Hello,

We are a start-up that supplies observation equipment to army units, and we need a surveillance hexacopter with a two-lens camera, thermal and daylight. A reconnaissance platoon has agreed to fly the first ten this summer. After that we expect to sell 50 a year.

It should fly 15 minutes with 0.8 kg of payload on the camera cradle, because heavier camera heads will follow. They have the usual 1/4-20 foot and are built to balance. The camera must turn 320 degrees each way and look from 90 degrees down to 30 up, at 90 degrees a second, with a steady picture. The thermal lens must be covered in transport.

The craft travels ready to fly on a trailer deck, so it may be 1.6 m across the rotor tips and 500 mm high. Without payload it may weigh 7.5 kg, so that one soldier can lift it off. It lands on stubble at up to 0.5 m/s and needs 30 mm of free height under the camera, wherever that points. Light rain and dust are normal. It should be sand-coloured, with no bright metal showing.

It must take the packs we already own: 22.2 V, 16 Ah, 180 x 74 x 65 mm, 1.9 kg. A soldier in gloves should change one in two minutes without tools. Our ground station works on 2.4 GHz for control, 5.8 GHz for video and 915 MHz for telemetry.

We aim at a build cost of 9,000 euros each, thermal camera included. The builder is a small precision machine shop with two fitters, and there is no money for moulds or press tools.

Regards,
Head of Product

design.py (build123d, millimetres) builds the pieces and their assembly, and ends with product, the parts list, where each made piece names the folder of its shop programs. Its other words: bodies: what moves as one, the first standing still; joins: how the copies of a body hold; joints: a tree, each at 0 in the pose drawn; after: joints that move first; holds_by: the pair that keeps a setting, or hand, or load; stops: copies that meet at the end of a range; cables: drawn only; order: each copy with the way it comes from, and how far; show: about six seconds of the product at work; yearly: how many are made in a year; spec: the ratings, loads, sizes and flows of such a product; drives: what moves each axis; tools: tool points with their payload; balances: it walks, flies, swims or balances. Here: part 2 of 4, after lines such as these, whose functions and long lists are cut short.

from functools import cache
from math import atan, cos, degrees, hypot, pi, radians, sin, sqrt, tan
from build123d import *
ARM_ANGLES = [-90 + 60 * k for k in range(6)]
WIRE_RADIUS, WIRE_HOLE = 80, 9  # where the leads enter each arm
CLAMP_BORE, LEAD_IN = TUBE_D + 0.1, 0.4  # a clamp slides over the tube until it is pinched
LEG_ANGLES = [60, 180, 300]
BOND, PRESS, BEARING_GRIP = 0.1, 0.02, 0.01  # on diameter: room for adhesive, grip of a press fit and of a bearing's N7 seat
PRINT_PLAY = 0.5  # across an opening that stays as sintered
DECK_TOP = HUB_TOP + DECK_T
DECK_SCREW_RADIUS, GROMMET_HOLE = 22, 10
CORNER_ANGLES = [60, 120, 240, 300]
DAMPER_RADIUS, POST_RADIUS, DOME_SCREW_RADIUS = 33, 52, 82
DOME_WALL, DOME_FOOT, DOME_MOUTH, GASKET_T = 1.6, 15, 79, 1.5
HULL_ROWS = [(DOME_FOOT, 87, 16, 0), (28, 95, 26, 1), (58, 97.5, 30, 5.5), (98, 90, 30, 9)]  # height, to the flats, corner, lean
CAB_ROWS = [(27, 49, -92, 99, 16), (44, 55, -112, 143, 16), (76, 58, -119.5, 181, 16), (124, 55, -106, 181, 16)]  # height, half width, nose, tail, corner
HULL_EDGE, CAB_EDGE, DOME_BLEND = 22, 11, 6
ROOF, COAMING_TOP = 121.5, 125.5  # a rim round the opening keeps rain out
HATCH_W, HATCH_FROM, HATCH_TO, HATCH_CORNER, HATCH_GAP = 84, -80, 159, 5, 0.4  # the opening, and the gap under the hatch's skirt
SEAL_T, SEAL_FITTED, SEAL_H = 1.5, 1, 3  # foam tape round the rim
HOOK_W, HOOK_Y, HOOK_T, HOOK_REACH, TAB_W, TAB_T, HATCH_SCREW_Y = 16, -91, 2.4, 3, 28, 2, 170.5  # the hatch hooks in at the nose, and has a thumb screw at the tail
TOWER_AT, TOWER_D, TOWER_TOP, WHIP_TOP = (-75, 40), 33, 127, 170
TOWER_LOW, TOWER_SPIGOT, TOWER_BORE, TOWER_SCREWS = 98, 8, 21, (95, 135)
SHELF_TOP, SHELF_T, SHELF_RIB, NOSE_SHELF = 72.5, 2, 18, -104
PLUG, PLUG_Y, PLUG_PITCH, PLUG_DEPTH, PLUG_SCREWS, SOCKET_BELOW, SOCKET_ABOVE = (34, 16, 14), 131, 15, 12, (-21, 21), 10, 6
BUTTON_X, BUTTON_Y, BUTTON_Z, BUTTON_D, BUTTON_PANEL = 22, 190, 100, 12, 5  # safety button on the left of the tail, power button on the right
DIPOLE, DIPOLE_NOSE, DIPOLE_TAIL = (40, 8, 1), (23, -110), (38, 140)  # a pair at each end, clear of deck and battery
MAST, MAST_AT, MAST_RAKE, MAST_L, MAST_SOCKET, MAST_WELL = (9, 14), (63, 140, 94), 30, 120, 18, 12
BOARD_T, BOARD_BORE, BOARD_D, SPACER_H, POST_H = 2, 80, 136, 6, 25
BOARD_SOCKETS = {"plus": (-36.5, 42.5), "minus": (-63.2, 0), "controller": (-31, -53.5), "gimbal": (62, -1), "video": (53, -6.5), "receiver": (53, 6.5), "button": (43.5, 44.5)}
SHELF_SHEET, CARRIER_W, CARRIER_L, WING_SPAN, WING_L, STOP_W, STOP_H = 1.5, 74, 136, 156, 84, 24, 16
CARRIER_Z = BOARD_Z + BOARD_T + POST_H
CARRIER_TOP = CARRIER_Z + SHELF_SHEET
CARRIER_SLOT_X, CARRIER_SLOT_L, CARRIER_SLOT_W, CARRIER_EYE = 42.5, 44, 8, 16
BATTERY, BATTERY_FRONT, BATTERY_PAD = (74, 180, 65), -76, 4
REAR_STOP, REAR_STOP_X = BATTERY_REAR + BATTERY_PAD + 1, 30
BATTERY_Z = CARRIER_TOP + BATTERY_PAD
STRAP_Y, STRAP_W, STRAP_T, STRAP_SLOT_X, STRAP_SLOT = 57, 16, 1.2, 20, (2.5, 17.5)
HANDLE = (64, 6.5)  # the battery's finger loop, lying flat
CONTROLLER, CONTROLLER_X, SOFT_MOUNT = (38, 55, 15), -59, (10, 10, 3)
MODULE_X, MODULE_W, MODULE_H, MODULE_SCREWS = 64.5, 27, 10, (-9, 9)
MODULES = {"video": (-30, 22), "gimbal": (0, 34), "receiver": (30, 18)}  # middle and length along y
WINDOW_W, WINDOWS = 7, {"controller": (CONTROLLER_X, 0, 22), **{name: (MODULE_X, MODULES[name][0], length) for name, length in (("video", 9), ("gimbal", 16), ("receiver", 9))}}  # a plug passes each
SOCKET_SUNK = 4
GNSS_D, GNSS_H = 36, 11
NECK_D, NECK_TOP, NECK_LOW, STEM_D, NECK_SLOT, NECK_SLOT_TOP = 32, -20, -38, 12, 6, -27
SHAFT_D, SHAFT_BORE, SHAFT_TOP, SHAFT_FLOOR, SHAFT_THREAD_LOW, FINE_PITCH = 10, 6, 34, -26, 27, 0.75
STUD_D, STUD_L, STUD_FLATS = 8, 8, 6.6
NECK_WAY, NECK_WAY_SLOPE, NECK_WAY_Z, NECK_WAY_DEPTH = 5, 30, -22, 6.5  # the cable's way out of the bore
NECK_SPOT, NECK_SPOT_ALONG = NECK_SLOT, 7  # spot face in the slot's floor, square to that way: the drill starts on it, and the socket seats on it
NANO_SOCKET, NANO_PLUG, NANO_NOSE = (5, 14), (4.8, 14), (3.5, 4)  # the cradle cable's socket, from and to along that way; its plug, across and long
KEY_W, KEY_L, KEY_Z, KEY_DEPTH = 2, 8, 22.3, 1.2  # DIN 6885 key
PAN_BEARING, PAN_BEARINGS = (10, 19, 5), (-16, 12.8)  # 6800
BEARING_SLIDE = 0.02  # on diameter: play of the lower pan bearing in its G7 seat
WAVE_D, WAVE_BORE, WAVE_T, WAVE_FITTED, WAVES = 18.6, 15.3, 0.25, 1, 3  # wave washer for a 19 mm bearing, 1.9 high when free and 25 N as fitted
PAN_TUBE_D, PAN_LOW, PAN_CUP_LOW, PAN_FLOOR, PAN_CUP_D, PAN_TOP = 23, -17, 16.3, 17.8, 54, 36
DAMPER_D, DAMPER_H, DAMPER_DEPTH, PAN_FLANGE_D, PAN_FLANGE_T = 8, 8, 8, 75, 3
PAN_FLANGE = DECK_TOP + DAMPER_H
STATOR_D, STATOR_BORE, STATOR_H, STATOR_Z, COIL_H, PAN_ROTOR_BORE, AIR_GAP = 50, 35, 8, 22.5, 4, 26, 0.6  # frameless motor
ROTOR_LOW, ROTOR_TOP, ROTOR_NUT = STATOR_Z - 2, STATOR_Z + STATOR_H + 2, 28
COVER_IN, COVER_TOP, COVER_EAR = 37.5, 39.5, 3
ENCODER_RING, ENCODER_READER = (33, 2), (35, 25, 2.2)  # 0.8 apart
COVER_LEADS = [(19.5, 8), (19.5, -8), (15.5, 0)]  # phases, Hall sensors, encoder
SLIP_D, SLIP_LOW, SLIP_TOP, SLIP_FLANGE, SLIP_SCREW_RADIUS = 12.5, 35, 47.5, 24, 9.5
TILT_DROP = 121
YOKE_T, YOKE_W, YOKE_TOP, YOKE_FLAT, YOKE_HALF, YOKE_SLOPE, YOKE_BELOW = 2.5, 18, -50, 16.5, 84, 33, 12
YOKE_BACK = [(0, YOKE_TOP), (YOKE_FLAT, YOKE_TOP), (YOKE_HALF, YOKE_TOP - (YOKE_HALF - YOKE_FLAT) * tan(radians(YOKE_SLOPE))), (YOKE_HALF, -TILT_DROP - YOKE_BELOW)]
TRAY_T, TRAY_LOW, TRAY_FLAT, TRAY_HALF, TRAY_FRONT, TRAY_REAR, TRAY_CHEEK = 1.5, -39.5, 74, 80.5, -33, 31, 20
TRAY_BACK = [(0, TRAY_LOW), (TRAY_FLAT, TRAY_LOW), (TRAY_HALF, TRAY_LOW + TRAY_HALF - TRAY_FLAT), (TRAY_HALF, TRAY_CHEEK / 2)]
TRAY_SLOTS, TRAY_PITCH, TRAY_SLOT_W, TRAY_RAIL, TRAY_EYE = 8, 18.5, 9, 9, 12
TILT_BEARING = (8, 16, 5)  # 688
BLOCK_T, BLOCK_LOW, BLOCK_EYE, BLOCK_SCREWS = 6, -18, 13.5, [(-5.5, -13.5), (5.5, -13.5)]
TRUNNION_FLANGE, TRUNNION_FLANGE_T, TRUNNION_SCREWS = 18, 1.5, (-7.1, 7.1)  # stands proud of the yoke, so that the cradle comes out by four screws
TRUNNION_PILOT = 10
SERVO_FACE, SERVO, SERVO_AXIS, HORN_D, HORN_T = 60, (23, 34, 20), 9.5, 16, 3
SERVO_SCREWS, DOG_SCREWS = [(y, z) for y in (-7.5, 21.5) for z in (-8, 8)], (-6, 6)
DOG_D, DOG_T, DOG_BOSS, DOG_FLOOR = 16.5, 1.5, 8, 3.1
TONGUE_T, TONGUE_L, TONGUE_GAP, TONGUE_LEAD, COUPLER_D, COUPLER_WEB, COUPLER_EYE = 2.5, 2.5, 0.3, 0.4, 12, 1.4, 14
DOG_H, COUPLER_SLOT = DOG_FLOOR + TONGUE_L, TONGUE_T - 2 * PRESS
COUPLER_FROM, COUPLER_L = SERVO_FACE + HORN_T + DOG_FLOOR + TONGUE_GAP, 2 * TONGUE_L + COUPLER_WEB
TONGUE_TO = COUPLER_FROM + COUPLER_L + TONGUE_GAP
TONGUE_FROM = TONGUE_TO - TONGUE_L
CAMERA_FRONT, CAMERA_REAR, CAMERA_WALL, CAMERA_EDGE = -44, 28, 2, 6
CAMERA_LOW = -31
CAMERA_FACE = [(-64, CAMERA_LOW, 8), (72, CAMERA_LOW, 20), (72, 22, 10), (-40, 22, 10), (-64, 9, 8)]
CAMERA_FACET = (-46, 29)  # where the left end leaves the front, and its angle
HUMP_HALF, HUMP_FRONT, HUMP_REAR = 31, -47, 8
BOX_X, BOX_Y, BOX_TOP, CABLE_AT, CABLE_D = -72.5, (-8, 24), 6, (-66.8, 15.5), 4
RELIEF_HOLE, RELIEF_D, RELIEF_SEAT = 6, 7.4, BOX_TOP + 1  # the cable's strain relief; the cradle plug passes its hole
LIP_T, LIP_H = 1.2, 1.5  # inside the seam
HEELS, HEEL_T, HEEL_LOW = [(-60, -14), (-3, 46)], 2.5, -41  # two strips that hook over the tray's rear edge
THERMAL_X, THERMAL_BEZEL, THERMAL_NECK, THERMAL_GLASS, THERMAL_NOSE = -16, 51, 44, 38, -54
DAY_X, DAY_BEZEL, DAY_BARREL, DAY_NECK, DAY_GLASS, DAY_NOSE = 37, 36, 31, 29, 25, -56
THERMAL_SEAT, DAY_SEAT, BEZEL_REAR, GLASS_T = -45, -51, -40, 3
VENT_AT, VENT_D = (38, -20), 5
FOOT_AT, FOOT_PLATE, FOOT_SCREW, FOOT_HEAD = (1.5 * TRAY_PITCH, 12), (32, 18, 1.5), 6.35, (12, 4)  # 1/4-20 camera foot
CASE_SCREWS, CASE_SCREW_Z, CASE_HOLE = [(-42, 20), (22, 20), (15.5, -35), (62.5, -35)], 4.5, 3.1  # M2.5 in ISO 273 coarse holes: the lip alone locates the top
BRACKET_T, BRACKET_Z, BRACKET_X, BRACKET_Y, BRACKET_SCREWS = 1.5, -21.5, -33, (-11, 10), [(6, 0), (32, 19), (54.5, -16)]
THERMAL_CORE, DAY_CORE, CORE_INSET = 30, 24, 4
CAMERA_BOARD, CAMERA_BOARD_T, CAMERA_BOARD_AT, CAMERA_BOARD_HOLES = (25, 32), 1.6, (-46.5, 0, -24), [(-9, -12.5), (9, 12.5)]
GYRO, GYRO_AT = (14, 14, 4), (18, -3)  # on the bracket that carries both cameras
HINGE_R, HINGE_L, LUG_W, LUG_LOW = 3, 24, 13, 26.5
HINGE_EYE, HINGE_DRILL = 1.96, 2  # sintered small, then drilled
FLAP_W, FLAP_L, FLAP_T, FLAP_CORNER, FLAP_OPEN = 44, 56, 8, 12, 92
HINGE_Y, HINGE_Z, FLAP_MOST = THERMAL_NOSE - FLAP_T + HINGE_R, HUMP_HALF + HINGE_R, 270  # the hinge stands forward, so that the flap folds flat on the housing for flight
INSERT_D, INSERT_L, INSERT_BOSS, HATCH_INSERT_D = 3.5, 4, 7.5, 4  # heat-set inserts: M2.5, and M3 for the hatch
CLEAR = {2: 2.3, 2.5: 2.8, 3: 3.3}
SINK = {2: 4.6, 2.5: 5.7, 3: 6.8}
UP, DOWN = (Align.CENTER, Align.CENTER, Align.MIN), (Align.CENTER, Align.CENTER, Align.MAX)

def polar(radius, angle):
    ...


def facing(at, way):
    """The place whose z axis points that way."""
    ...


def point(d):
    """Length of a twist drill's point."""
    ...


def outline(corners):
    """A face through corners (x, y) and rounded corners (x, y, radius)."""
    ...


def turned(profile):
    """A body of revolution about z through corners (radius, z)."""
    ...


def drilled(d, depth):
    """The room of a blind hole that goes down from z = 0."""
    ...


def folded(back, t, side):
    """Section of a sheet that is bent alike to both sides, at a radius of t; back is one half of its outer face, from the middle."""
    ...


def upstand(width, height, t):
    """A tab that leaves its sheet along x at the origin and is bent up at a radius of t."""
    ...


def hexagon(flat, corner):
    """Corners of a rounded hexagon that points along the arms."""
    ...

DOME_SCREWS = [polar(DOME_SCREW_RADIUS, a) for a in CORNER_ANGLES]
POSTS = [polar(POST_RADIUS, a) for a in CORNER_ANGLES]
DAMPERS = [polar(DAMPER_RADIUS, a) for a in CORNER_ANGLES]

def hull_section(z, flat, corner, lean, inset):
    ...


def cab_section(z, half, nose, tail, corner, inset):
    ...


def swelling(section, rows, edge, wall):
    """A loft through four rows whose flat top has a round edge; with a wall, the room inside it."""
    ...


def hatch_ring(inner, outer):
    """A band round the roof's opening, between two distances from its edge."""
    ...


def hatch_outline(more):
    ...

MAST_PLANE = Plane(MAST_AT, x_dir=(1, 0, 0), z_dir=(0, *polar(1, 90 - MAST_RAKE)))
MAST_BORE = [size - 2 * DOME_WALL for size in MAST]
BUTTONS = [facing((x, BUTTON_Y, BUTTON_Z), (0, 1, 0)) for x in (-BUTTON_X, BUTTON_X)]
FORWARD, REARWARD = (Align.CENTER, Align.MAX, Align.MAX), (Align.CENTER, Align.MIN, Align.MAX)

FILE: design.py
def make_dome():
    wide, notch = 2 * HATCH_W, (PLUG[0] + PRINT_PLAY, PLUG[1] + PRINT_PLAY)
    with BuildPart() as shelves:
        with Locations((0, REAR_STOP, SHELF_TOP)):  # floor of the plug's bay; its apron is the battery's rear stop
            Box(wide, wide, SHELF_T, align=REARWARD)
            Box(wide, SHELF_T, SHELF_RIB, align=REARWARD)
            with Locations(*[(x, 0) for x in PLUG_SCREWS]):
                Box(INSERT_BOSS, PLUG_Y - REAR_STOP + PLUG[1], SHELF_RIB / 2, align=REARWARD)
        with Locations((0, PLUG_Y + notch[1] / 2, SHELF_TOP)):  # open to the front, so that the socket slides out with its leads
            Box(notch[0], wide, 2 * SHELF_RIB, align=FORWARD, mode=Mode.SUBTRACT)
        with Locations((0, NOSE_SHELF, SHELF_TOP)):  # ledge for the front antennas
            Box(wide, wide, SHELF_T, align=FORWARD)
    with BuildPart() as cab_room:
        add(swelling(cab_section, CAB_ROWS, CAB_EDGE, DOME_WALL))
        split(bisect_by=Plane.XY.offset(ROOF - SHELF_T), keep=Keep.BOTTOM)
        add(shelves.part, mode=Mode.SUBTRACT)
        with Locations((0, HATCH_SCREW_Y, ROOF)):
            Cylinder(INSERT_BOSS / 2 + 0.5, 8, align=DOWN, mode=Mode.SUBTRACT)
    with BuildPart() as dome:
        add(swelling(hull_section, HULL_ROWS, HULL_EDGE, 0))
        add(swelling(cab_section, CAB_ROWS, CAB_EDGE, 0))
        fillet(dome.edges(Select.NEW), DOME_BLEND)
        split(bisect_by=Plane.XY.offset(ROOF), keep=Keep.BOTTOM)
        with Locations((*TOWER_AT, TOWER_LOW)):
            Cylinder(TOWER_D / 2, 30, align=DOWN)
            Cylinder(TOWER_D / 2 - DOME_WALL - 0.2, TOWER_SPIGOT, align=UP)
            Cylinder(TOWER_BORE / 2, 40, mode=Mode.SUBTRACT)
        with BuildSketch(MAST_PLANE.offset(MAST_SOCKET)):  # socket of the compass mast
            with Locations((-MAST[0] / 3, 0)):
                RectangleRounded(2 * MAST[0] + 1, MAST[1] + 4, 4)
        extrude(amount=-MAST_SOCKET - MAST_WELL - DOME_WALL)
        add(swelling(hull_section, HULL_ROWS, HULL_EDGE, DOME_WALL), mode=Mode.SUBTRACT)
        add(cab_room.part, mode=Mode.SUBTRACT)
        with BuildSketch(MAST_PLANE):
            RectangleRounded(MAST[0] + PRINT_PLAY, MAST[1] + PRINT_PLAY, 3)
        extrude(amount=MAST_SOCKET, mode=Mode.SUBTRACT)
        with Locations(MAST_PLANE.location * Pos(MAST_BORE[0] / 2, 0)):  # the lead's way in
            Box(2 * MAST[0], MAST_BORE[1], MAST_WELL, align=(Align.MAX, Align.CENTER, Align.MAX), mode=Mode.SUBTRACT)
        with BuildSketch(Plane.XY.offset(DECK_TOP)):
            add(outline(hexagon(DOME_MOUTH, 10)))
        extrude(amount=5, mode=Mode.SUBTRACT)
        with BuildSketch(Plane.XY.offset(ROOF)):
            add(hatch_outline(0))
        extrude(amount=-2 * SHELF_T, mode=Mode.SUBTRACT)
        with BuildSketch(Plane.XY.offset(ROOF)):
            add(hatch_ring(0, DOME_WALL))
        extrude(amount=COAMING_TOP - ROOF)
        with BuildSketch(Plane.YZ):  # hook for the hatch's front tab
            under, back = ROOF + HATCH_GAP + TAB_T + PRINT_PLAY / 2, HOOK_Y + HOOK_T
            add(outline([(back, ROOF), (back, under + DOME_WALL + 0.2, 1), (HOOK_Y - HOOK_REACH, under + DOME_WALL, 1), (HOOK_Y - HOOK_REACH, under), (HOOK_Y, under), (HOOK_Y, ROOF)]))
        extrude(amount=HOOK_W / 2, both=True)
        with Locations(*[(x, y, DECK_TOP) for x, y in DOME_SCREWS]):
            Cylinder(INSERT_BOSS / 2, 8, align=UP)
            Cylinder(INSERT_D / 2, 8, align=UP, mode=Mode.SUBTRACT)
        with Locations((0, HATCH_SCREW_Y, ROOF)):
            Cylinder(HATCH_INSERT_D / 2, 6, align=DOWN, mode=Mode.SUBTRACT)
        with Locations(*[(x, PLUG_Y, SHELF_TOP) for x in PLUG_SCREWS]):
            Cylinder(0.85, 20, mode=Mode.SUBTRACT)
        with Locations(*BUTTONS):
            Cylinder(BUTTON_D / 2 + 3, BUTTON_PANEL, align=DOWN)
            Cylinder(BUTTON_D / 2 + 0.15, 14, mode=Mode.SUBTRACT)
        with Locations(*[Pos(*TOWER_AT, 0) * place for place in tower_screw_places()]):
            Cylinder(0.85, 8, align=DOWN, mode=Mode.SUBTRACT)
    return dome.part


DOME_GASKET = hexagon(HULL_ROWS[0][1] + 1.5, 17), hexagon(DOME_MOUTH - 3.5, 8)


def make_dome_gasket():
    with BuildPart() as gasket:
        with BuildSketch():
            add(outline(DOME_GASKET[0]))
            add(outline(DOME_GASKET[1]), mode=Mode.SUBTRACT)
            with Locations(*DOME_SCREWS):
                Circle(INSERT_BOSS / 2 + 0.25, mode=Mode.SUBTRACT)
            with Locations(*[polar(WIRE_RADIUS, a) for a in ARM_ANGLES]):
                Circle(GROMMET_HOLE / 2 + 2, mode=Mode.SUBTRACT)
        extrude(amount=GASKET_T)
    return gasket.part


def make_hatch_seal():
    with BuildPart() as seal:
        with BuildSketch(Plane.XY.offset((ROOF + COAMING_TOP) / 2)):
            add(hatch_ring(DOME_WALL, DOME_WALL + SEAL_T))
        extrude(amount=SEAL_H / 2, both=True)
    return seal.part


def make_hatch():
    """A lid whose skirt goes over the rim and squeezes its seal."""
    inside, low = DOME_WALL + SEAL_FITTED, ROOF + HATCH_GAP
    front, rear = HATCH_FROM - inside - DOME_WALL, HATCH_TO + inside + DOME_WALL
    with BuildPart() as hatch:
        with BuildSketch(Plane.XY.offset(low)):
            add(hatch_outline(inside + DOME_WALL))
        extrude(amount=COAMING_TOP + DOME_WALL - low)
        fillet(hatch.faces().sort_by(Axis.Z)[-1].edges(), 2)
        with BuildSketch(Plane.XY.offset(low)):
            add(hatch_outline(inside))
        extrude(amount=COAMING_TOP - low, mode=Mode.SUBTRACT)
        chamfer(hatch.faces().sort_by(Axis.Z)[0].inner_wires()[0].edges(), 0.5)
        with BuildSketch(Plane.XY.offset(low)):  # front tab with an eye for the hook
            bar, eye = HOOK_Y - PRINT_PLAY / 2, (HOOK_W + PRINT_PLAY) / 2
            add(outline([(-TAB_W / 2, front + 0.5), (-TAB_W / 2, bar - HOOK_REACH, 2), (TAB_W / 2, bar - HOOK_REACH, 2), (TAB_W / 2, front + 0.5)]))
            add(outline([(-eye, front), (-eye, bar), (eye, bar), (eye, front)]), mode=Mode.SUBTRACT)
        extrude(amount=TAB_T)
        with BuildSketch(Plane.XY.offset(ROOF)):  # rear tab for the thumb screw
            add(outline([(-TAB_W / 2, rear - 0.5), (-6, HATCH_SCREW_Y + 5, 4), (6, HATCH_SCREW_Y + 5, 4), (TAB_W / 2, rear - 0.5)]))
            with Locations((0, HATCH_SCREW_Y)):
                Circle(CLEAR[3] / 2 + 0.1, mode=Mode.SUBTRACT)
        extrude(amount=TAB_T)
    return hatch.part


MAST_TOP = MAST_PLANE.from_local_coords((0, 0, MAST_L))


def make_compass_mast():
    """Its flat section turns the compass to the nose, and lets the lead's plug through."""
    with BuildPart() as mast:
        with BuildSketch(MAST_PLANE):
            RectangleRounded(*MAST, 2.8)
        extrude(amount=MAST_L + MAST[1])
        split(bisect_by=Plane.XY.offset(MAST_TOP.Z), keep=Keep.BOTTOM)
        with Locations(MAST_TOP):
            Cylinder(GNSS_D / 2 + DOME_WALL, SHELF_T, align=DOWN)
            Cylinder(GNSS_D / 2 + DOME_WALL, DOME_WALL, align=UP)  # rim that centres the receiver
            Cylinder((GNSS_D + PRINT_PLAY) / 2, DOME_WALL, align=UP, mode=Mode.SUBTRACT)
        with BuildSketch(MAST_PLANE):
            RectangleRounded(*MAST_BORE, 1.2)
        extrude(amount=MAST_L + MAST[1], mode=Mode.SUBTRACT)
    return mast.part


def make_dipole():
    with BuildPart() as dipole:
        Box(*DIPOLE, align=UP)
    return dipole.part


def tower_screw_places():
    return [facing((*polar(TOWER_D / 2, a), TOWER_LOW + TOWER_SPIGOT / 2), (*polar(1, a), 0)) for a in TOWER_SCREWS]


def make_antenna_housing():
    r = TOWER_D / 2
    with BuildPart() as housing:
        add(turned([(3.2, TOWER_TOP), (r, TOWER_TOP, 5), (r, TOWER_LOW), (r - DOME_WALL, TOWER_LOW), (r - DOME_WALL, TOWER_TOP - DOME_WALL, 3.4), (3.2, TOWER_TOP - DOME_WALL)]))
        with Locations(*tower_screw_places()):
            Cylinder(1.25, 6, mode=Mode.SUBTRACT)
    return housing.part


def make_telemetry_radio():
    with BuildPart() as radio:
        with Locations((0, 0, -DOME_WALL)):
            Box(17, 9, 22, align=DOWN)
            Cylinder(3, DOME_WALL + 3, align=UP)  # coaxial bulkhead
    return radio.part


def make_whip():
    tip = WHIP_TOP - TOWER_TOP
    with BuildPart() as whip:
        add(turned([(0, 3.6), (3, 3.6), (3, 0), (4.2, 0), (4.2, 4.4), (1.8, 4.8), (0.9, 19), (0.4, 19), (0.4, tip), (0, tip)]))
        with Locations((0, 0, tip)):
            Sphere(1)
    return whip.part


def make_button():
    r = BUTTON_D / 2
    return turned([(0, 2.5), (r - 2, 2.5), (r - 2, 1.5), (r + 0.5, 1.5), (r + 1, 1), (r + 1, 0), (r, 0), (r, -10), (r - 1.5, -10), (r - 1.5, -16), (0, -16)])


PLUG_NOSE = (PLUG[0] - 3, PLUG[1] - 3)


def make_battery_socket():
    with BuildPart() as socket:
        Box(2 * PLUG_SCREWS[1] + 7, PLUG[1], 2, align=UP)
        with Locations((0, 0, -SOCKET_BELOW)):
            Box(*PLUG[:2], SOCKET_BELOW + SOCKET_ABOVE, align=UP)
        with Locations((0, 0, SOCKET_ABOVE)):
            Box(*PLUG_NOSE, PLUG_DEPTH, align=DOWN, mode=Mode.SUBTRACT)
        with Locations(*[(x, 0) for x in PLUG_SCREWS]):
            Hole(1.25)
    return socket.part


def make_battery_plug():
    with BuildPart() as plug:
        Box(*[size + 2 * PRESS for size in PLUG_NOSE], PLUG_DEPTH, align=DOWN)  # its sprung pins grip in the socket
        Box(*PLUG, align=UP)
        with Locations((0, 0, PLUG[2] / 2)):
            with GridLocations(PLUG[0], 0, 2, 1):
                with Locations(*[(0, 0, z) for z in (-3, 0, 3)]):
                    Box(1.6, PLUG[1], 1.5, mode=Mode.SUBTRACT)  # finger grips
    return plug.part


# Under the dome

def make_distribution_board():
    with BuildPart() as board:
        with BuildSketch():
            Circle(BOARD_D / 2)
            Circle(BOARD_BORE / 2, mode=Mode.SUBTRACT)
            with Locations(*POSTS):
                Circle(1.6, mode=Mode.SUBTRACT)
            with Locations(BOARD_SOCKETS["plus"], BOARD_SOCKETS["minus"]):
                Circle(2.2, mode=Mode.SUBTRACT)  # the battery leads are soldered in
        extrude(amount=BOARD_T)
    return board.part


def make_spacer():
    return turned([(1.6, 0), (3, 0), (3, SPACER_H), (1.6, SPACER_H)])


def make_standoff():
    with BuildPart() as standoff:
        with BuildSketch():
            RegularPolygon(2.75, 6, major_radius=False)
        extrude(amount=POST_H)
        with Locations((0, 0, 4), (0, 0, POST_H - 4)):
            Cylinder(1.5, 8, mode=Mode.SUBTRACT)
    return standoff.part


def carrier_corners(stop):
    """The battery tray's outline, with the end stop's tongue reaching to y = stop."""
    x, y, wing = CARRIER_W / 2, CARRIER_L / 2, WING_L / 2
    half = [(STOP_W / 2, stop), (STOP_W / 2, -y, 2), (x, -y, 1), (x, -wing, 3), (WING_SPAN / 2, -wing, 4), (WING_SPAN / 2, wing, 4), (x, wing, 3), (x, y, 1)]
    return half + [(-c[0], *c[1:]) for c in half[::-1]]


MODULE_HOLES = [(MODULE_X + x, y) for y, _ in MODULES.values() for x in MODULE_SCREWS]
CARRIER_HOLES = [([(0, 0)], CARRIER_EYE), (POSTS, CLEAR[3]), (MODULE_HOLES, CLEAR[2.5])]
STOP_FROM = BATTERY_FRONT - BATTERY_PAD + SHELF_SHEET


def make_battery_tray():
    with BuildPart() as tray:
        with BuildSketch():
            add(outline(carrier_corners(STOP_FROM)))
            for places, d in CARRIER_HOLES:
                with Locations(*places):
                    Circle(d / 2, mode=Mode.SUBTRACT)
            with Locations((CARRIER_SLOT_X, 0)):
                SlotOverall(CARRIER_SLOT_L, CARRIER_SLOT_W, rotation=90, mode=Mode.SUBTRACT)
            with GridLocations(2 * STRAP_SLOT_X, 2 * STRAP_Y, 2, 2):
                RectangleRounded(*STRAP_SLOT, 0.6, mode=Mode.SUBTRACT)
            for x, y, length in WINDOWS.values():
                with Locations((x, y)):
                    RectangleRounded(WINDOW_W, length, 1, mode=Mode.SUBTRACT)
        extrude(amount=SHELF_SHEET)
        with Locations(Pos(0, STOP_FROM) * Rot(0, 0, -90)):
            add(upstand(STOP_W, STOP_H, SHELF_SHEET))
    return tray.part


def make_battery_pad():
    """It cushions the straps and the heads of the tray's screws, and is stuck down in the middle only, so that its ends lift off them."""
    with BuildPart() as pad:
        with BuildSketch():
            RectangleRounded(CARRIER_W - 2, CARRIER_L - 2, 3)
            Circle(CARRIER_EYE / 2, mode=Mode.SUBTRACT)  # room for the slip ring to rise on the dampers
        extrude(amount=BATTERY_PAD)
    return pad.part


def make_stop_pad():
    with BuildPart() as pad:
        with BuildSketch():
            RectangleRounded(STOP_W, STOP_H - 4, 2)
        extrude(amount=BATTERY_PAD)
    return pad.part


def make_battery():
    with BuildPart() as battery:
        Box(*BATTERY, align=(Align.CENTER, Align.MIN, Align.MIN))
        fillet(battery.edges().filter_by(Axis.Y), 4)
    return battery.part


def make_strap():
    """Woven through two slots of the tray, which keep it there; its ends lie out over the rim for the battery to go in, and close on top."""
    top = BATTERY_Z + BATTERY[2]

    def loop(t):
        x, slot = CARRIER_W / 2 + t, STRAP_SLOT_X + STRAP_T / 2 - t
        half = [(x, top + t, 4 + t), (x, CARRIER_Z - t, t + 0.05), (slot, CARRIER_Z - t, t + 0.05), (slot, CARRIER_TOP + STRAP_T - t, STRAP_T - t + 0.05)]
        return outline(half + [(-u, z, r) for u, z, r in half[::-1]])

    with BuildPart() as strap:
        with BuildSketch(Plane.XZ):
            add(loop(STRAP_T))
            add(loop(0), mode=Mode.SUBTRACT)
        extrude(amount=STRAP_W / 2, both=True)
    return strap.part


def make_battery_handle():
    """A band round the battery's middle, with a loop for two fingers sewn on top."""
    width, _, height = BATTERY
    with BuildPart() as handle:
        with BuildSketch(Plane.XZ):
            for t, mode in ((STRAP_T, Mode.ADD), (0, Mode.SUBTRACT)):
                with Locations((0, height / 2)):
                    RectangleRounded(width + 2 * t, height + 2 * t, 4 + t, mode=mode)
                with Locations((0, height + HANDLE[1] / 2)):
                    SlotOverall(*[size - 2 * (STRAP_T - t) for size in HANDLE], mode=mode)
        extrude(amount=STRAP_W / 2, both=True)
    return handle.part


def make_flight_controller():
    with BuildPart() as unit:
        Box(*CONTROLLER, align=UP)
        fillet(unit.edges().filter_by(Axis.Z), 3)
        chamfer(unit.faces().sort_by(Axis.Z)[-1].edges(), 1)
        with Locations((0, 0, CONTROLLER[2])):
            with GridLocations(20, 11, 2, 4):
                Box(9, 4, 3, mode=Mode.SUBTRACT)  # keyed sockets
        Box(WINDOW_W - 2, WINDOWS["controller"][2] - 2, SOCKET_SUNK, align=UP, mode=Mode.SUBTRACT)  # that of the distribution board's lead
    return unit.part


def make_soft_mount():
    with BuildPart() as mount:
        Box(*SOFT_MOUNT, align=UP)
    return mount.part


def make_module(name):
    """A cased board with cooling ribs; a keyed socket and two tapped holes lie underneath."""
    length = MODULES[name][1]
    with BuildPart() as unit:
        Box(MODULE_W, length, MODULE_H, align=UP)
        fillet(unit.edges().filter_by(Axis.Z), 1.5)
        with Locations((0, 0, MODULE_H)):
            with GridLocations(4, 0, 5, 1):
                Box(2, length - 4, 3, mode=Mode.SUBTRACT)
        with Locations(*[(x, 0) for x in MODULE_SCREWS]):
            Cylinder(1.25, 5.5, align=UP, mode=Mode.SUBTRACT)
        Box(WINDOW_W - 2, WINDOWS[name][2] - 2, SOCKET_SUNK, align=UP, mode=Mode.SUBTRACT)
    return unit.part


def make_satellite_receiver():
    return turned([(0, 0), (GNSS_D / 2, 0), (GNSS_D / 2, GNSS_H, 5), (0, GNSS_H)])


# Pan axis

def make_damper():
    return turned([(0, -8), (1.2, -8), (1.5, -7.7), (1.5, 0), (DAMPER_D / 2, 0), (DAMPER_D / 2, 1), (DAMPER_D / 2 - 0.5, DAMPER_H / 2), (DAMPER_D / 2, DAMPER_H - 1), (DAMPER_D / 2, DAMPER_H), (1.5, DAMPER_H), (1.5, DAMPER_H - 5), (0, DAMPER_H - 5)])


PAN_SEAT, STATOR_SEAT, PAN_LAND = (PAN_BEARING[1] - BEARING_GRIP) / 2, STATOR_D / 2 + 0.025, PAN_BEARINGS[0] + PAN_BEARING[2]
SLIDING_SEAT, WAVE_SEAT = (PAN_BEARING[1] + BEARING_SLIDE) / 2, PAN_LAND + WAVE_FITTED
PAN_HOUSING = [(PAN_SEAT - 1, PAN_BEARINGS[1]), (PAN_SEAT, PAN_BEARINGS[1]), (PAN_SEAT, PAN_FLOOR - 0.3), (PAN_SEAT + 0.3, PAN_FLOOR), (STATOR_SEAT - 0.9, PAN_FLOOR), (STATOR_SEAT - 0.9, STATOR_Z), (STATOR_SEAT, STATOR_Z),
               (STATOR_SEAT, PAN_TOP - 0.5), (STATOR_SEAT + 0.5, PAN_TOP), (PAN_CUP_D / 2 - 0.4, PAN_TOP), (PAN_CUP_D / 2, PAN_TOP - 0.4), (PAN_CUP_D / 2, PAN_FLANGE + PAN_FLANGE_T), (PAN_FLANGE_D / 2, PAN_FLANGE + PAN_FLANGE_T),
               (PAN_FLANGE_D / 2, PAN_FLANGE), (PAN_CUP_D / 2, PAN_FLANGE), (PAN_CUP_D / 2, PAN_CUP_LOW), (PAN_TUBE_D / 2, PAN_CUP_LOW), (PAN_TUBE_D / 2, PAN_LOW + 0.5), (PAN_TUBE_D / 2 - 0.5, PAN_LOW),
               (SLIDING_SEAT + 0.4, PAN_LOW), (SLIDING_SEAT, PAN_LOW + 0.4), (SLIDING_SEAT, WAVE_SEAT), (PAN_SEAT - 1, WAVE_SEAT)]


def make_pan_housing():
    with BuildPart() as housing:
        add(turned(PAN_HOUSING))
        with Locations(*DAMPERS):
            Hole(CLEAR[3] / 2)
    return housing.part


SLIP_SCREWS = [polar(SLIP_SCREW_RADIUS, a) for a in LEG_ANGLES]


def make_pan_cover():
    r, foot = PAN_CUP_D / 2 + 0.2, PAN_FLANGE + PAN_FLANGE_T
    with BuildPart() as cover:
        with BuildSketch(Plane.XY.offset(foot)):
            with Locations(*[Rot(0, 0, a) * Pos(DAMPER_RADIUS - 3, 0) for a in CORNER_ANGLES]):
                SlotCenterToCenter(6, 8)
            Circle(r + 1, mode=Mode.SUBTRACT)
        extrude(amount=COVER_EAR)
        add(turned([(SLIP_D / 2 + 0.4, COVER_TOP), (r + DOME_WALL, COVER_TOP, 2), (r + DOME_WALL, foot), (r, foot), (r, COVER_IN), (SLIP_D / 2 + 0.4, COVER_IN)]))
        with Locations(*[(x, y, COVER_IN) for x, y in SLIP_SCREWS]):
            Cylinder(2.6, 2.7, align=DOWN)
            Hole(0.85)
        with Locations(*DAMPERS):
            Hole(CLEAR[3] / 2)
        with Locations(*COVER_LEADS):
            Hole(2.2)
    return cover.part


COIL_IN, COIL_OUT = STATOR_BORE / 2 + 1.3, STATOR_D / 2 - 1.6


def make_pan_stator():
    with BuildPart() as stack:
        Cylinder(STATOR_D / 2, STATOR_H, align=UP)
        Hole(STATOR_BORE / 2)
        with PolarLocations((COIL_IN + COIL_OUT) / 2, 18):
            Box(4, 3.4, 3 * STATOR_H, mode=Mode.SUBTRACT)
        with PolarLocations(STATOR_BORE / 2, 18):
            Box(4, 1.2, 3 * STATOR_H, mode=Mode.SUBTRACT)  # slot mouths between the teeth
    return stack.part


def make_pan_windings():
    with BuildPart() as windings:
        add(turned([(COIL_IN, STATOR_H), (COIL_OUT, STATOR_H), (COIL_OUT, STATOR_H + COIL_H, 1.2), (COIL_IN, STATOR_H + COIL_H, 1.2)]))
        with Locations((0, 0, STATOR_H + COIL_H)):
            with PolarLocations((COIL_IN + COIL_OUT) / 2, 18):
                Box(8, 0.8, 1.5 * COIL_H, mode=Mode.SUBTRACT)  # between the coils
        with PolarLocations((COIL_IN + COIL_OUT) / 2, 18):
            Box(4, 3.4, STATOR_H, align=UP)  # copper in the slots
        mirror(about=Plane.XY.offset(STATOR_H / 2))
    return windings.part


def make_hall_board():
    with BuildPart() as board:
        Cylinder(STATOR_D / 2 - 2, 1.2, align=UP)
        Hole(STATOR_BORE / 2 + 0.4)
        split(bisect_by=Plane.YZ)
        with PolarLocations(STATOR_BORE / 2 + 0.75, 3, -12, 36):
            Box(0.8, 2.8, COIL_H - 0.5, align=DOWN)  # three sensors beside the magnets' ends
    return board.part


def make_pan_rotor():
    with BuildPart() as rotor:
        Cylinder(STATOR_BORE / 2 - AIR_GAP, ROTOR_TOP - ROTOR_LOW, align=UP)
        Hole(PAN_ROTOR_BORE / 2)
        with PolarLocations(STATOR_BORE / 2 - AIR_GAP, 20):
            Box(4.3, 0.5, 30, mode=Mode.SUBTRACT)  # between the magnets
    return rotor.part


ROTOR_SEAT, RING_LAND = PAN_ROTOR_BORE / 2 - 0.02, 6.25
ROTOR_HUB = [(SHAFT_D / 2 + 0.01, ROTOR_NUT), (ROTOR_SEAT - 1.5, ROTOR_NUT), (ROTOR_SEAT - 1.5, SHAFT_TOP), (ROTOR_SEAT - 0.4, SHAFT_TOP), (ROTOR_SEAT, SHAFT_TOP - 0.4), (ROTOR_SEAT, ROTOR_LOW), (ROTOR_SEAT + 1.5, ROTOR_LOW),
             (ROTOR_SEAT + 1.5, PAN_FLOOR + 1), (RING_LAND + 0.15, PAN_FLOOR + 1), (RING_LAND + 0.15, PAN_FLOOR), (SHAFT_D / 2 + 0.01, PAN_FLOOR)]
KEYWAY_TO = SHAFT_D / 2 + 0.9


def make_rotor_hub():
    with BuildPart() as hub:
        add(turned(ROTOR_HUB))
        with Locations((0, 0, ROTOR_NUT)):
            Box(KEYWAY_TO, KEY_W, 20, align=(Align.MIN, Align.CENTER, Align.MAX), mode=Mode.SUBTRACT)
    return hub.part


BEARING_SPACER = [(SHAFT_D / 2 + 0.05, PAN_LAND), (SHAFT_D / 2 + 0.05, PAN_BEARINGS[1]), (RING_LAND, PAN_BEARINGS[1]), (RING_LAND, PAN_LAND)]


def make_bearing_spacer():
    return turned(BEARING_SPACER)


def wave(radius):
    rise = (WAVE_FITTED - WAVE_T) / 2
    return Edge.make_spline([(*polar(radius, a), rise + rise * cos(radians(WAVES * a))) for a in range(0, 360, 10)], periodic=True)


def make_wave_washer():
    """Pushes the lower pan bearing's sliding outer ring down, which preloads both bearings; the upper one locates the neck."""
    with BuildPart() as washer:
        extrude(Face.make_surface_from_curves(wave(WAVE_BORE / 2), wave(WAVE_D / 2)), amount=WAVE_T, dir=(0, 0, 1))
    return washer.part


def make_encoder_ring():
    d, t = ENCODER_RING
    return turned([(PAN_ROTOR_BORE / 2, 0), (d / 2, 0), (d / 2, t), (PAN_ROTOR_BORE / 2, t)])


def make_encoder_reader():
    """Its coils read the ring's copper pattern all round, so it knows the bearing at power-up, and the motor's magnets don't disturb it."""
    d, bore, t = ENCODER_READER
    return turned([(bore / 2, 0), (d / 2, 0), (d / 2, -t), (bore / 2, -t)])


def make_slip_ring():
    r, flange = SLIP_D / 2, SLIP_FLANGE / 2
    with BuildPart() as body:
        add(turned([(0, SLIP_TOP), (r, SLIP_TOP), (r, COVER_TOP + 2), (flange, COVER_TOP + 2), (flange, COVER_TOP), (r, COVER_TOP), (r, SLIP_LOW), (SHAFT_BORE / 2 + 0.05, SLIP_LOW), (SHAFT_BORE / 2 + 0.05, SLIP_TOP - 2), (0, SLIP_TOP - 2)]))
        with Locations(*[(x, y, COVER_TOP) for x, y in SLIP_SCREWS]):
            Hole(1.45)  # room to centre it on the neck
    return body.part


def make_slip_ring_rotor():
    return turned([(0, SLIP_TOP - 2.1), (SHAFT_BORE / 2 - 0.02, SLIP_TOP - 2.1), (SHAFT_BORE / 2 - 0.02, SHAFT_TOP - 3.6), (SHAFT_BORE / 2 - 0.4, SHAFT_TOP - 4), (0, SHAFT_TOP - 4)])


STUD_LOW, SLOT_FLOOR = YOKE_TOP - STUD_L, STEM_D / 2 + 0.2
PAN_NECK = [(0, SHAFT_FLOOR - point(SHAFT_BORE)), (SHAFT_BORE / 2, SHAFT_FLOOR), (SHAFT_BORE / 2, SHAFT_TOP), (SHAFT_D / 2 - 0.6, SHAFT_TOP), (SHAFT_D / 2, SHAFT_TOP - 0.6), (SHAFT_D / 2, PAN_BEARINGS[0]), (RING_LAND, PAN_BEARINGS[0]),
            (RING_LAND, NECK_TOP), (NECK_D / 2 - 3, NECK_TOP), (NECK_D / 2, NECK_TOP - 6, 12), (NECK_D / 2, NECK_LOW + 5, 10), (NECK_D / 2 - 2.5, NECK_LOW), (STEM_D / 2, NECK_LOW), (STEM_D / 2, YOKE_TOP),
            (STUD_D / 2, YOKE_TOP), (STUD_D / 2, STUD_LOW + 0.6), (STUD_D / 2 - 0.6, STUD_LOW), (0, STUD_LOW)]
NECK_OUT = Vector(0, -sin(radians(NECK_WAY_SLOPE)), -cos(radians(NECK_WAY_SLOPE)))
NECK_WAY_MOUTH = Vector(0, 0, NECK_WAY_Z) + NECK_OUT * NECK_SPOT_ALONG

def make_pan_neck():
    with BuildPart() as neck:
        add(turned(PAN_NECK))
        with BuildSketch(Plane.XZ.offset(SLOT_FLOOR)):
            with Locations((0, NECK_SLOT_TOP - 8)):
                SlotCenterToCenter(16, NECK_SLOT, rotation=90)
        extrude(amount=NECK_D, mode=Mode.SUBTRACT)
        with BuildSketch(Plane.XZ.offset(SHAFT_D / 2 - KEY_DEPTH)):
            with Locations((0, KEY_Z)):
                SlotOverall(KEY_L, KEY_W, rotation=90)
        extrude(amount=KEY_W, mode=Mode.SUBTRACT)
        with Locations(*[(s * (STUD_FLATS / 2 + 2), 0, YOKE_TOP) for s in (-1, 1)]):
            Box(4, STEM_D, STUD_L, align=DOWN, mode=Mode.SUBTRACT)
        with Locations(facing(NECK_WAY_MOUTH, NECK_OUT)):
            Cylinder(NECK_SPOT / 2, NECK_D, align=UP, mode=Mode.SUBTRACT)
            add(drilled(NECK_WAY, NECK_WAY_DEPTH), mode=Mode.SUBTRACT)
    return neck.part


def make_cradle_socket():
    """Ends the slip ring's leads in the neck's way; z runs down the way."""
    (start, end), (d, depth), r, shell = NANO_SOCKET, NANO_NOSE, (NECK_WAY - BOND) / 2, (NECK_SPOT - BOND) / 2
    return turned([(0, start), (r - LEAD_IN, start), (r, start + LEAD_IN), (r, NECK_SPOT_ALONG), (shell, NECK_SPOT_ALONG), (shell, end), (d / 2, end), (d / 2, end - depth), (0, end - depth)])


def make_cradle_plug():
    (d, length), nose, depth = NANO_PLUG, NANO_NOSE[0] / 2 + PRESS, NANO_NOSE[1]  # its sprung latch grips in the socket
    return turned([(0, -depth), (nose - 0.3, -depth), (nose, 0.3 - depth), (nose, 0), (d / 2, 0), (d / 2, length - 4), (CABLE_D / 2 + 0.1, length), (0, length)])


def make_key():
    with BuildPart() as key:
        with BuildSketch():
            SlotOverall(KEY_L, KEY_W, rotation=90)
        extrude(amount=KEY_W)
    return key.part


# Cradle

YOKE_END, CHEEK_END = YOKE_W / 2 - 1, TRAY_CHEEK / 2 - 0.5


def stud_hole():
    """Two flats key the yoke to the neck."""
    with BuildSketch() as hole:
        Circle(STUD_D / 2 + 0.05)
        Rectangle(STUD_FLATS + 0.1, YOKE_W, mode=Mode.INTERSECT)
    return hole.sketch


def make_yoke():
    with BuildPart() as yoke:
        with BuildSketch(Plane.XZ):
            add(folded(YOKE_BACK, YOKE_T, -1))
        extrude(amount=YOKE_W / 2, both=True)
        fillet(yoke.edges().filter_by(Axis.X).group_by(Axis.Z)[0], YOKE_END)
        with BuildSketch(Plane.XY.offset(YOKE_TOP)):
            add(stud_hole())
        extrude(amount=-YOKE_T, mode=Mode.SUBTRACT)
        for z, d in [(0, TRUNNION_PILOT), *[(z, 2) for z in TRUNNION_SCREWS]]:
            with Locations(facing((0, 0, z - TILT_DROP), (1, 0, 0))):
                Cylinder(d / 2, 3 * YOKE_HALF, mode=Mode.SUBTRACT)
    return yoke.part


TRAY_SLOT_X = [TRAY_PITCH * (k - (TRAY_SLOTS - 1) / 2) for k in range(TRAY_SLOTS)]
TRAY_Y, TRAY_SLOT_L = (TRAY_FRONT + TRAY_REAR) / 2, TRAY_REAR - TRAY_FRONT - 2 * TRAY_RAIL


def tray_slots():
    with BuildSketch() as slots:
        with Locations(*[(x, TRAY_Y) for x in TRAY_SLOT_X]):
            RectangleRounded(TRAY_SLOT_W, TRAY_SLOT_L, 1)
    return slots.sketch


def make_camera_tray():
    knee = Vector(TRAY_BACK[2][0], 0, TRAY_BACK[2][1]) - Vector(1, 0, 1).normalized() * (2 * TRAY_T * tan(radians(22.5)))  # where the cheek's bend begins
    with BuildPart() as tray:
        with BuildSketch(Plane.XZ.offset(-TRAY_REAR)):
            add(folded(TRAY_BACK, TRAY_T, 1))
        extrude(amount=TRAY_REAR - TRAY_FRONT)
        for s in (-1, 1):
            with Locations(Plane((s * knee.X, 0, knee.Z), x_dir=(0, 1, 0), z_dir=(s, 0, 1))):
                with Locations((TRAY_CHEEK / 2 + 20, 0), (-TRAY_CHEEK / 2 - 20, 0)):
                    Box(40, 100, 50, align=UP, mode=Mode.SUBTRACT)
        fillet(tray.edges().filter_by(Axis.X).group_by(Axis.Z)[-1], CHEEK_END)
        with BuildSketch(Plane.XY.offset(TRAY_LOW)):
            add(tray_slots())
        extrude(amount=TRAY_T, mode=Mode.SUBTRACT)
        Cylinder(TRAY_EYE / 2, 3 * TRAY_HALF, rotation=(0, 90, 0), mode=Mode.SUBTRACT)
        with Locations(*[facing((s * TRAY_HALF, y, z), (s, 0, 0)) for s in (-1, 1) for y, z in BLOCK_SCREWS]):
            CounterSinkHole(CLEAR[2] / 2, SINK[2] / 2, TRAY_T, 90)
    return tray.part


PIVOT_BLOCK = [(-TRAY_CHEEK / 2, BLOCK_LOW, 2), (TRAY_CHEEK / 2, BLOCK_LOW, 2), (TRAY_CHEEK / 2, TRAY_CHEEK / 2, CHEEK_END), (-TRAY_CHEEK / 2, TRAY_CHEEK / 2, CHEEK_END)]
CHEEK_X = TRAY_HALF - TRAY_T


def make_pivot_block():
    """Its face z = 0 lies on the tray's cheek."""
    with BuildPart() as block:
        with BuildSketch():
            add(outline(PIVOT_BLOCK))
        extrude(amount=-BLOCK_T)
        CounterBoreHole(BLOCK_EYE / 2, (TILT_BEARING[1] - BEARING_GRIP) / 2, TILT_BEARING[2], BLOCK_T)
        with Locations(*BLOCK_SCREWS):
            Hole(1)  # M2
    return block.part


TRUNNION_TOP, PILOT_R, JOURNAL_R = YOKE_HALF + TRUNNION_FLANGE_T, TRUNNION_PILOT / 2 - 0.015, TILT_BEARING[0] / 2
TRUNNION = [(0, TRUNNION_TOP), (TRUNNION_FLANGE / 2 - 0.3, TRUNNION_TOP), (TRUNNION_FLANGE / 2, TRUNNION_TOP - 0.3), (TRUNNION_FLANGE / 2, YOKE_HALF), (PILOT_R, YOKE_HALF), (PILOT_R, CHEEK_X + 0.3), (PILOT_R - 0.3, CHEEK_X),
            (JOURNAL_R, CHEEK_X), (JOURNAL_R, TONGUE_FROM + 0.5), (JOURNAL_R - 0.5, TONGUE_FROM), (0, TONGUE_FROM)]


def tongue_flanks():
    """What is milled away on each side of a tongue that rises from z = 0 and lies along x; its tip has a lead-in."""
    half = TONGUE_T / 2
    with BuildPart() as flanks:
        with BuildSketch(Plane.YZ):
            for s in (-1, 1):
                add(outline([(s * half, 0), (s * DOG_BOSS, 0), (s * DOG_BOSS, TONGUE_L), (s * (half - TONGUE_LEAD), TONGUE_L), (s * half, TONGUE_L - TONGUE_LEAD)]))
        extrude(amount=DOG_BOSS, both=True)
    return flanks.part


def make_trunnion():
    with BuildPart() as trunnion:
        add(turned(TRUNNION))
        with Locations(Pos(0, 0, TONGUE_TO) * Rot(180, 0, 90)):
            add(tongue_flanks(), mode=Mode.SUBTRACT)
        with Locations(*[(0, y, TRUNNION_TOP) for y in TRUNNION_SCREWS]):
            Hole(CLEAR[2] / 2)
    return trunnion.part


DRIVE_DOG = [(0, DOG_H), (DOG_BOSS / 2 - 0.3, DOG_H), (DOG_BOSS / 2, DOG_H - 0.3), (DOG_BOSS / 2, DOG_T), (DOG_D / 2, DOG_T), (DOG_D / 2, 0), (0, 0)]


def make_drive_dog():
    with BuildPart() as dog:
        add(turned(DRIVE_DOG))
        with Locations((0, 0, DOG_FLOOR)):
            add(tongue_flanks(), mode=Mode.SUBTRACT)
        with Locations(*[(0, y) for y in DOG_SCREWS]):
            Hole(CLEAR[2] / 2)
    return dog.part


COUPLER = [(0, COUPLER_L), (COUPLER_D / 2 - 0.3, COUPLER_L), (COUPLER_D / 2, COUPLER_L - 0.3), (COUPLER_D / 2, 0), (0, 0)]


def make_coupler():
    """The dog's tongue slides in it along x, the trunnion's along y."""
    with BuildPart() as coupler:
        add(turned(COUPLER))
        Box(2 * COUPLER_D, COUPLER_SLOT, TONGUE_L, align=UP, mode=Mode.SUBTRACT)
        with Locations((0, 0, COUPLER_L)):
            Box(COUPLER_SLOT, 2 * COUPLER_D, TONGUE_L, align=DOWN, mode=Mode.SUBTRACT)
    return coupler.part


def make_coupler_seal():
    """Squeezed between the housing and the pivot block, whose bearing is sealed."""
    with BuildPart() as seal:
        with BuildSketch():
            Circle(TRAY_CHEEK / 2 - 0.5)
            Circle(COUPLER_EYE / 2, mode=Mode.SUBTRACT)
        extrude(amount=GASKET_T)
    return seal.part


def make_tilt_servo():
    """Its output points along z from its face z = 0; the case's long end lies at +x."""
    with BuildPart() as case:
        with Locations((SERVO[1] / 2 - SERVO_AXIS, 0)):
            Box(SERVO[1], SERVO[2], SERVO[0], align=DOWN)
        Cylinder(3.05, 5, align=DOWN, mode=Mode.SUBTRACT)
        with Locations(*SERVO_SCREWS):
            Cylinder(1, 5, align=DOWN, mode=Mode.SUBTRACT)
    return case.part


def make_servo_horn():
    with BuildPart() as horn:
        add(turned([(0, HORN_T), (HORN_D / 2, HORN_T), (HORN_D / 2, 0.1), (3, 0.1), (3, -4.9), (0, -4.9)]))
        with Locations(*[(0, y) for y in DOG_SCREWS]):
            Hole(1)
    return horn.part


# Camera

def camera_body(inset):
    """The housing's outside, or with an inset the room in it."""
    with BuildPart() as body:
        with BuildSketch(Plane.XZ.offset(inset - CAMERA_REAR)):
            add(outline(CAMERA_FACE))
            if inset:
                offset(amount=-inset)
        extrude(amount=CAMERA_REAR - CAMERA_FRONT - 2 * inset)
        fillet(body.edges().group_by(Axis.Y)[0] + body.edges().group_by(Axis.Y)[-1], CAMERA_EDGE - inset)
        split(bisect_by=Plane((CAMERA_FACET[0], CAMERA_FRONT, 0), z_dir=(*polar(1, CAMERA_FACET[1]), 0)).offset(inset))
        with BuildPart() as hump:
            with BuildSketch(Plane.XZ.offset(inset - HUMP_REAR)) as face:
                with Locations((THERMAL_X, 0)):
                    RegularPolygon(HUMP_HALF - inset, 8, major_radius=False, rotation=22.5)
                fillet(face.vertices(), 10 - inset)
            extrude(amount=HUMP_REAR - HUMP_FRONT - 2 * inset)
            chamfer(hump.edges().group_by(Axis.Y)[0] + hump.edges().group_by(Axis.Y)[-1], 3 - inset / 2)
        with BuildSketch(Plane.YZ.offset(BOX_X + inset)):  # box that the cable enters
            with Locations((sum(BOX_Y) / 2, (BOX_TOP + CAMERA_LOW + 2) / 2)):
                RectangleRounded(BOX_Y[1] - BOX_Y[0] - 2 * inset, BOX_TOP - CAMERA_LOW - 2 - 2 * inset, 5 - inset)
        extrude(amount=14)
    return body.part


FOOT_Z, FOOT_INSERT = TRAY_LOW + TRAY_T, (8.1, 8)
CAMERA_BOARD_SCREWS = [(CAMERA_BOARD_AT[0] + x, CAMERA_BOARD_AT[1] + y) for x, y in CAMERA_BOARD_HOLES]


@cache
def camera_shell():
    with BuildPart() as room:
        add(camera_body(CAMERA_WALL))
        with Locations(*CASE_SCREWS):
            Cylinder(INSERT_BOSS / 2, 80, mode=Mode.SUBTRACT)
        with Locations(facing((0.5 + CAMERA_WALL - TONGUE_FROM, 0, 0), (-1, 0, 0))):
            Cylinder(COUPLER_EYE / 2, 10, align=UP, mode=Mode.SUBTRACT)
    with BuildPart() as shell:
        add(camera_body(0))
        with Locations((-52, -16, 14)):  # step on the left shoulder
            Box(16, 12, 11)
        with Locations((CAMERA_FACE[1][0], -28, 7.5), (CAMERA_FACE[1][0], -18, 7.5)):  # grips on the right end
            Box(6, 6, 9)
        add(room.part, mode=Mode.SUBTRACT)
        for x, d in ((THERMAL_X, THERMAL_NECK), (DAY_X, DAY_NECK)):
            with Locations(facing((x, BEZEL_REAR, 0), (0, -1, 0))):
                Cylinder((d + PRINT_PLAY) / 2, 10, align=UP, mode=Mode.SUBTRACT)
        with Locations(facing((TONGUE_FROM - TONGUE_L, 0, 0), (1, 0, 0))):
            Cylinder(COUPLER_EYE / 2, 10, align=UP, mode=Mode.SUBTRACT)
        with Locations(facing((0.5 - TONGUE_FROM, 0, 0), (-1, 0, 0))):  # blind pocket for the idle trunnion's tongue
            Cylinder(JOURNAL_R + 1, 10, align=UP, mode=Mode.SUBTRACT)
    return shell.part


def seam_lip():
    """Stands on the base just inside the seam; the top goes over it, so that rain runs off outside."""
    root, outside, inside = (section(camera_body(CAMERA_WALL + more), Plane.XY).face() for more in (-0.5, PRINT_PLAY / 2, PRINT_PLAY / 2 + LIP_T))
    with BuildPart() as lip:
        for face, height in ((root, -2 * LIP_H), (outside, LIP_H)):
            with BuildSketch():
                add(face)
                add(inside, mode=Mode.SUBTRACT)
            extrude(amount=height)
        for x, d in ((THERMAL_X, THERMAL_NECK), (DAY_X, DAY_NECK)):  # the bezels' flanges take its place
            with Locations((x, BEZEL_REAR, 0)):
                Box(d + 4 + PRINT_PLAY, 20, 10, mode=Mode.SUBTRACT)
        with Locations(*[(s * TONGUE_FROM, 0, 0) for s in (-1, 1)]):
            Box(10, COUPLER_EYE + PRINT_PLAY, 10, mode=Mode.SUBTRACT)
    return lip.part


def make_camera_base():
    floor, lip = CAMERA_LOW + 1.5, seam_lip()
    with BuildPart() as base:
        add(camera_shell())
        split(bisect_by=Plane.XY, keep=Keep.BOTTOM)
        add(lip)
        for start, end in HEELS:
            with BuildSketch(Plane.YZ.offset(start)):
                root, edge = 20, TRAY_REAR + PRINT_PLAY / 2
                add(outline([(root, FOOT_Z), (edge, FOOT_Z), (edge, HEEL_LOW), (edge + HEEL_T, HEEL_LOW, 0.8), (edge + HEEL_T, FOOT_Z + HEEL_T, 2), (root, FOOT_Z + HEEL_T)]))
            extrude(amount=end - start)
        with BuildSketch(Plane.XY.offset(FOOT_Z)):  # plinth that stands on the tray
            with Locations((-4, 4)):
                RectangleRounded(102, 34, 4)
                RectangleRounded(98, 30, 2, mode=Mode.SUBTRACT)
            with Locations(FOOT_AT):
                Circle(7.5)
            with Locations((TRAY_SLOT_X[1], 4)):
                Rectangle(TRAY_SLOT_W + 2, 32)
        extrude(amount=floor - FOOT_Z)
        with Locations((TRAY_SLOT_X[1], 4, FOOT_Z)):  # key in one of the tray's slots
            Box(TRAY_SLOT_W - 0.4, 30, TRAY_T, align=DOWN)
        with Locations((*FOOT_AT, FOOT_Z)):
            Cylinder(7.5, FOOT_INSERT[1] + 4, align=UP)
            Cylinder(FOOT_INSERT[0] / 2 - 0.045, FOOT_INSERT[1] + 2, align=UP, mode=Mode.SUBTRACT)
        with Locations(*[(x, y, floor) for x, y in [*BRACKET_SCREWS, (THERMAL_X - 8, 0)]]):
            Cylinder(INSERT_BOSS / 2, BRACKET_Z - floor, align=UP)
        with Locations(*[(x, y, floor) for x, y in CAMERA_BOARD_SCREWS]):
            Cylinder(2.6, CAMERA_BOARD_AT[2] - floor, align=UP)
        with Locations(*[(x, y, CAMERA_BOARD_AT[2]) for x, y in CAMERA_BOARD_SCREWS]):
            Cylinder(0.85, 5.5, align=DOWN, mode=Mode.SUBTRACT)
        with Locations(*[(x, y, 0) for x, y in CASE_SCREWS], *[(x, y, BRACKET_Z) for x, y in BRACKET_SCREWS]):
            Cylinder(INSERT_D / 2, 6, align=DOWN, mode=Mode.SUBTRACT)
    return base.part


def make_camera_top():
    with BuildPart() as top:
        add(camera_shell())
        split(bisect_by=Plane.XY)
        with Locations(*CASE_SCREWS):
            Cylinder(CASE_HOLE / 2, 40, align=UP, mode=Mode.SUBTRACT)
            with Locations((0, 0, CASE_SCREW_Z)):
                Cylinder(2.55, 40, align=UP, mode=Mode.SUBTRACT)
        with BuildSketch(Plane.YZ.offset(THERMAL_X)):  # lug of the flap's hinge
            root, heel = HUMP_FRONT + 3, THERMAL_NOSE + 1
            add(outline([(root, HUMP_HALF), (heel, HUMP_HALF, 2), (HINGE_Y + 2, HINGE_Z + 2), (HINGE_Y - 2, HINGE_Z - 2), (heel, LUG_LOW, 2), (root, LUG_LOW)]))
            with Locations((HINGE_Y, HINGE_Z)):
                Circle(HINGE_R)
                Circle(HINGE_EYE / 2, mode=Mode.SUBTRACT)
        extrude(amount=LUG_W / 2, both=True)
        with Locations((*CABLE_AT, RELIEF_SEAT)):  # seat of the cable's strain relief
            Cylinder(RELIEF_D / 2 + 1, CAMERA_WALL, align=DOWN)
            Cylinder(RELIEF_D / 2 + 0.3, 6, align=UP, mode=Mode.SUBTRACT)
            Cylinder(RELIEF_HOLE / 2, 9, mode=Mode.SUBTRACT)
        with Locations((*VENT_AT, CAMERA_FACE[2][1])):
            Cylinder(1.75, 8, mode=Mode.SUBTRACT)
    return top.part


def make_strain_relief():
    """Moulded on the cradle cable; z = 0 lies on its seat."""
    r, hole, cable, inside = RELIEF_D / 2, RELIEF_HOLE / 2 + PRESS, CABLE_D / 2, BOX_TOP - CAMERA_WALL - RELIEF_SEAT
    return turned([(cable, 2), (cable + 0.6, 2), (r, 0.4), (r, 0), (hole, 0), (hole, inside), (r - 0.2, inside), (r - 0.2, inside - 2), (cable, inside - 2)])


def make_gyro():
    with BuildPart() as unit:
        Box(*GYRO, align=UP)
        fillet(unit.edges().filter_by(Axis.Z), 1)
    return unit.part


def make_breather():
    r = VENT_D / 2
    return turned([(0, 11), (r, 11, 1.5), (r, 0), (1.77, 0), (1.77, -CAMERA_WALL - 0.1), (2.15, -CAMERA_WALL - 0.1), (1.4, -4.5), (0, -4.5)])


def bezel(face, outside, neck, glass, seat, nose, mouth):
    """Profile of a lens bezel along the line of sight; its groove takes the housing's wall, whose outside lies at face."""
    wall = -face - CAMERA_WALL - 0.3
    return [(glass / 2 - 1, -seat), (glass / 2 - 1, 0.8 - seat), (mouth / 2, -nose), *outside, (neck / 2, -face), (neck / 2, wall), (neck / 2 + 2, wall), (neck / 2 + 2, -BEZEL_REAR), ((glass + BOND) / 2, -BEZEL_REAR), ((glass + BOND) / 2, -seat)]


THERMAL_BEZEL_PROFILE = bezel(HUMP_FRONT, [(THERMAL_BEZEL / 2 - 0.8, -THERMAL_NOSE), (THERMAL_BEZEL / 2, -THERMAL_NOSE - 0.8), (THERMAL_BEZEL / 2, -HUMP_FRONT)], THERMAL_NECK, THERMAL_GLASS, THERMAL_SEAT, THERMAL_NOSE, FLAP_W - 1)
DAY_BEZEL_PROFILE = bezel(CAMERA_FRONT, [(DAY_BARREL / 2 - 0.6, -DAY_NOSE), (DAY_BARREL / 2, -DAY_NOSE - 0.6), (DAY_BARREL / 2, 3 - CAMERA_FRONT), (DAY_BEZEL / 2 - 0.6, 3 - CAMERA_FRONT), (DAY_BEZEL / 2, 2.4 - CAMERA_FRONT), (DAY_BEZEL / 2, -CAMERA_FRONT)],
                          DAY_NECK, DAY_GLASS, DAY_SEAT, DAY_NOSE, DAY_BARREL - 4)


def make_thermal_bezel():
    return turned(THERMAL_BEZEL_PROFILE)


def make_day_bezel():
    return turned(DAY_BEZEL_PROFILE)


def make_lens(d, index):
    """An afocal meniscus: its rear radius is less than the front one by t (n - 1) / n, so the camera behind it keeps its focus. Its flat rim lies at z = 0."""
    sag, rim = d / 14, d / 2 - 1.2
    rear = (rim ** 2 + sag ** 2) / (2 * sag) - GLASS_T * (index - 1) / index
    back = sag - GLASS_T - rear + sqrt(rear ** 2 - rim ** 2)
    with BuildPart() as lens:
        with BuildSketch(Plane.XZ):
            with BuildLine():
                for top, edge in ((sag, 0), (sag - GLASS_T, back)):
                    TangentArc((0, top), (rim, edge), tangent=(1, 0))
                Polyline((rim, 0), (d / 2, 0), (d / 2, back), (rim, back))
                Line((0, sag), (0, sag - GLASS_T))
            make_face()
        revolve(axis=Axis.Z)
    return lens.part


def core_screws(size):
    return [(s * (size / 2 - CORE_INSET), s * (size / 2 - CORE_INSET)) for s in (-1, 1)]


def make_core(size, depth, barrel, length):
    """A camera module that looks along z from its rear face z = 0."""
    with BuildPart() as core:
        Box(size, size, depth, align=UP)
        fillet(core.edges().filter_by(Axis.Z), 2)
        Cylinder(barrel / 2, length, align=UP)
        with Locations((0, 0, length)):
            Cylinder(barrel / 2 - 2, 1.5, align=DOWN, mode=Mode.SUBTRACT)
        with Locations(*core_screws(size)):
            Cylinder(1, 5, align=UP, mode=Mode.SUBTRACT)
    return core.part


SERVO_TAB_X, SERVO_TAB_Y = SERVO_FACE - BRACKET_T, (BRACKET_Y[0], SERVO[1] - SERVO_AXIS)
THERMAL_REAR, DAY_REAR = BRACKET_Y[1] + BRACKET_T, BRACKET_Y[0] - 2 * BRACKET_T
SERVO_TAB_MIDDLE = sum(SERVO_TAB_Y) / 2
BRACKET_TABS = [  # root, turn, width, top, and the holes as (across, z, d)
    (THERMAL_X, BRACKET_Y[1], 90, THERMAL_CORE, THERMAL_CORE / 2, [(-u, z, CLEAR[2]) for u, z in core_screws(THERMAL_CORE)]),
    (DAY_X, BRACKET_Y[0], -90, DAY_CORE, DAY_CORE / 2, [(u, z, CLEAR[2]) for u, z in core_screws(DAY_CORE)]),
    (SERVO_TAB_X, SERVO_TAB_MIDDLE, 0, SERVO_TAB_Y[1] - SERVO_TAB_Y[0], 12, [(-SERVO_TAB_MIDDLE, 0, HORN_D + 0.8), *[(y - SERVO_TAB_MIDDLE, z, CLEAR[2]) for y, z in SERVO_SCREWS]])]
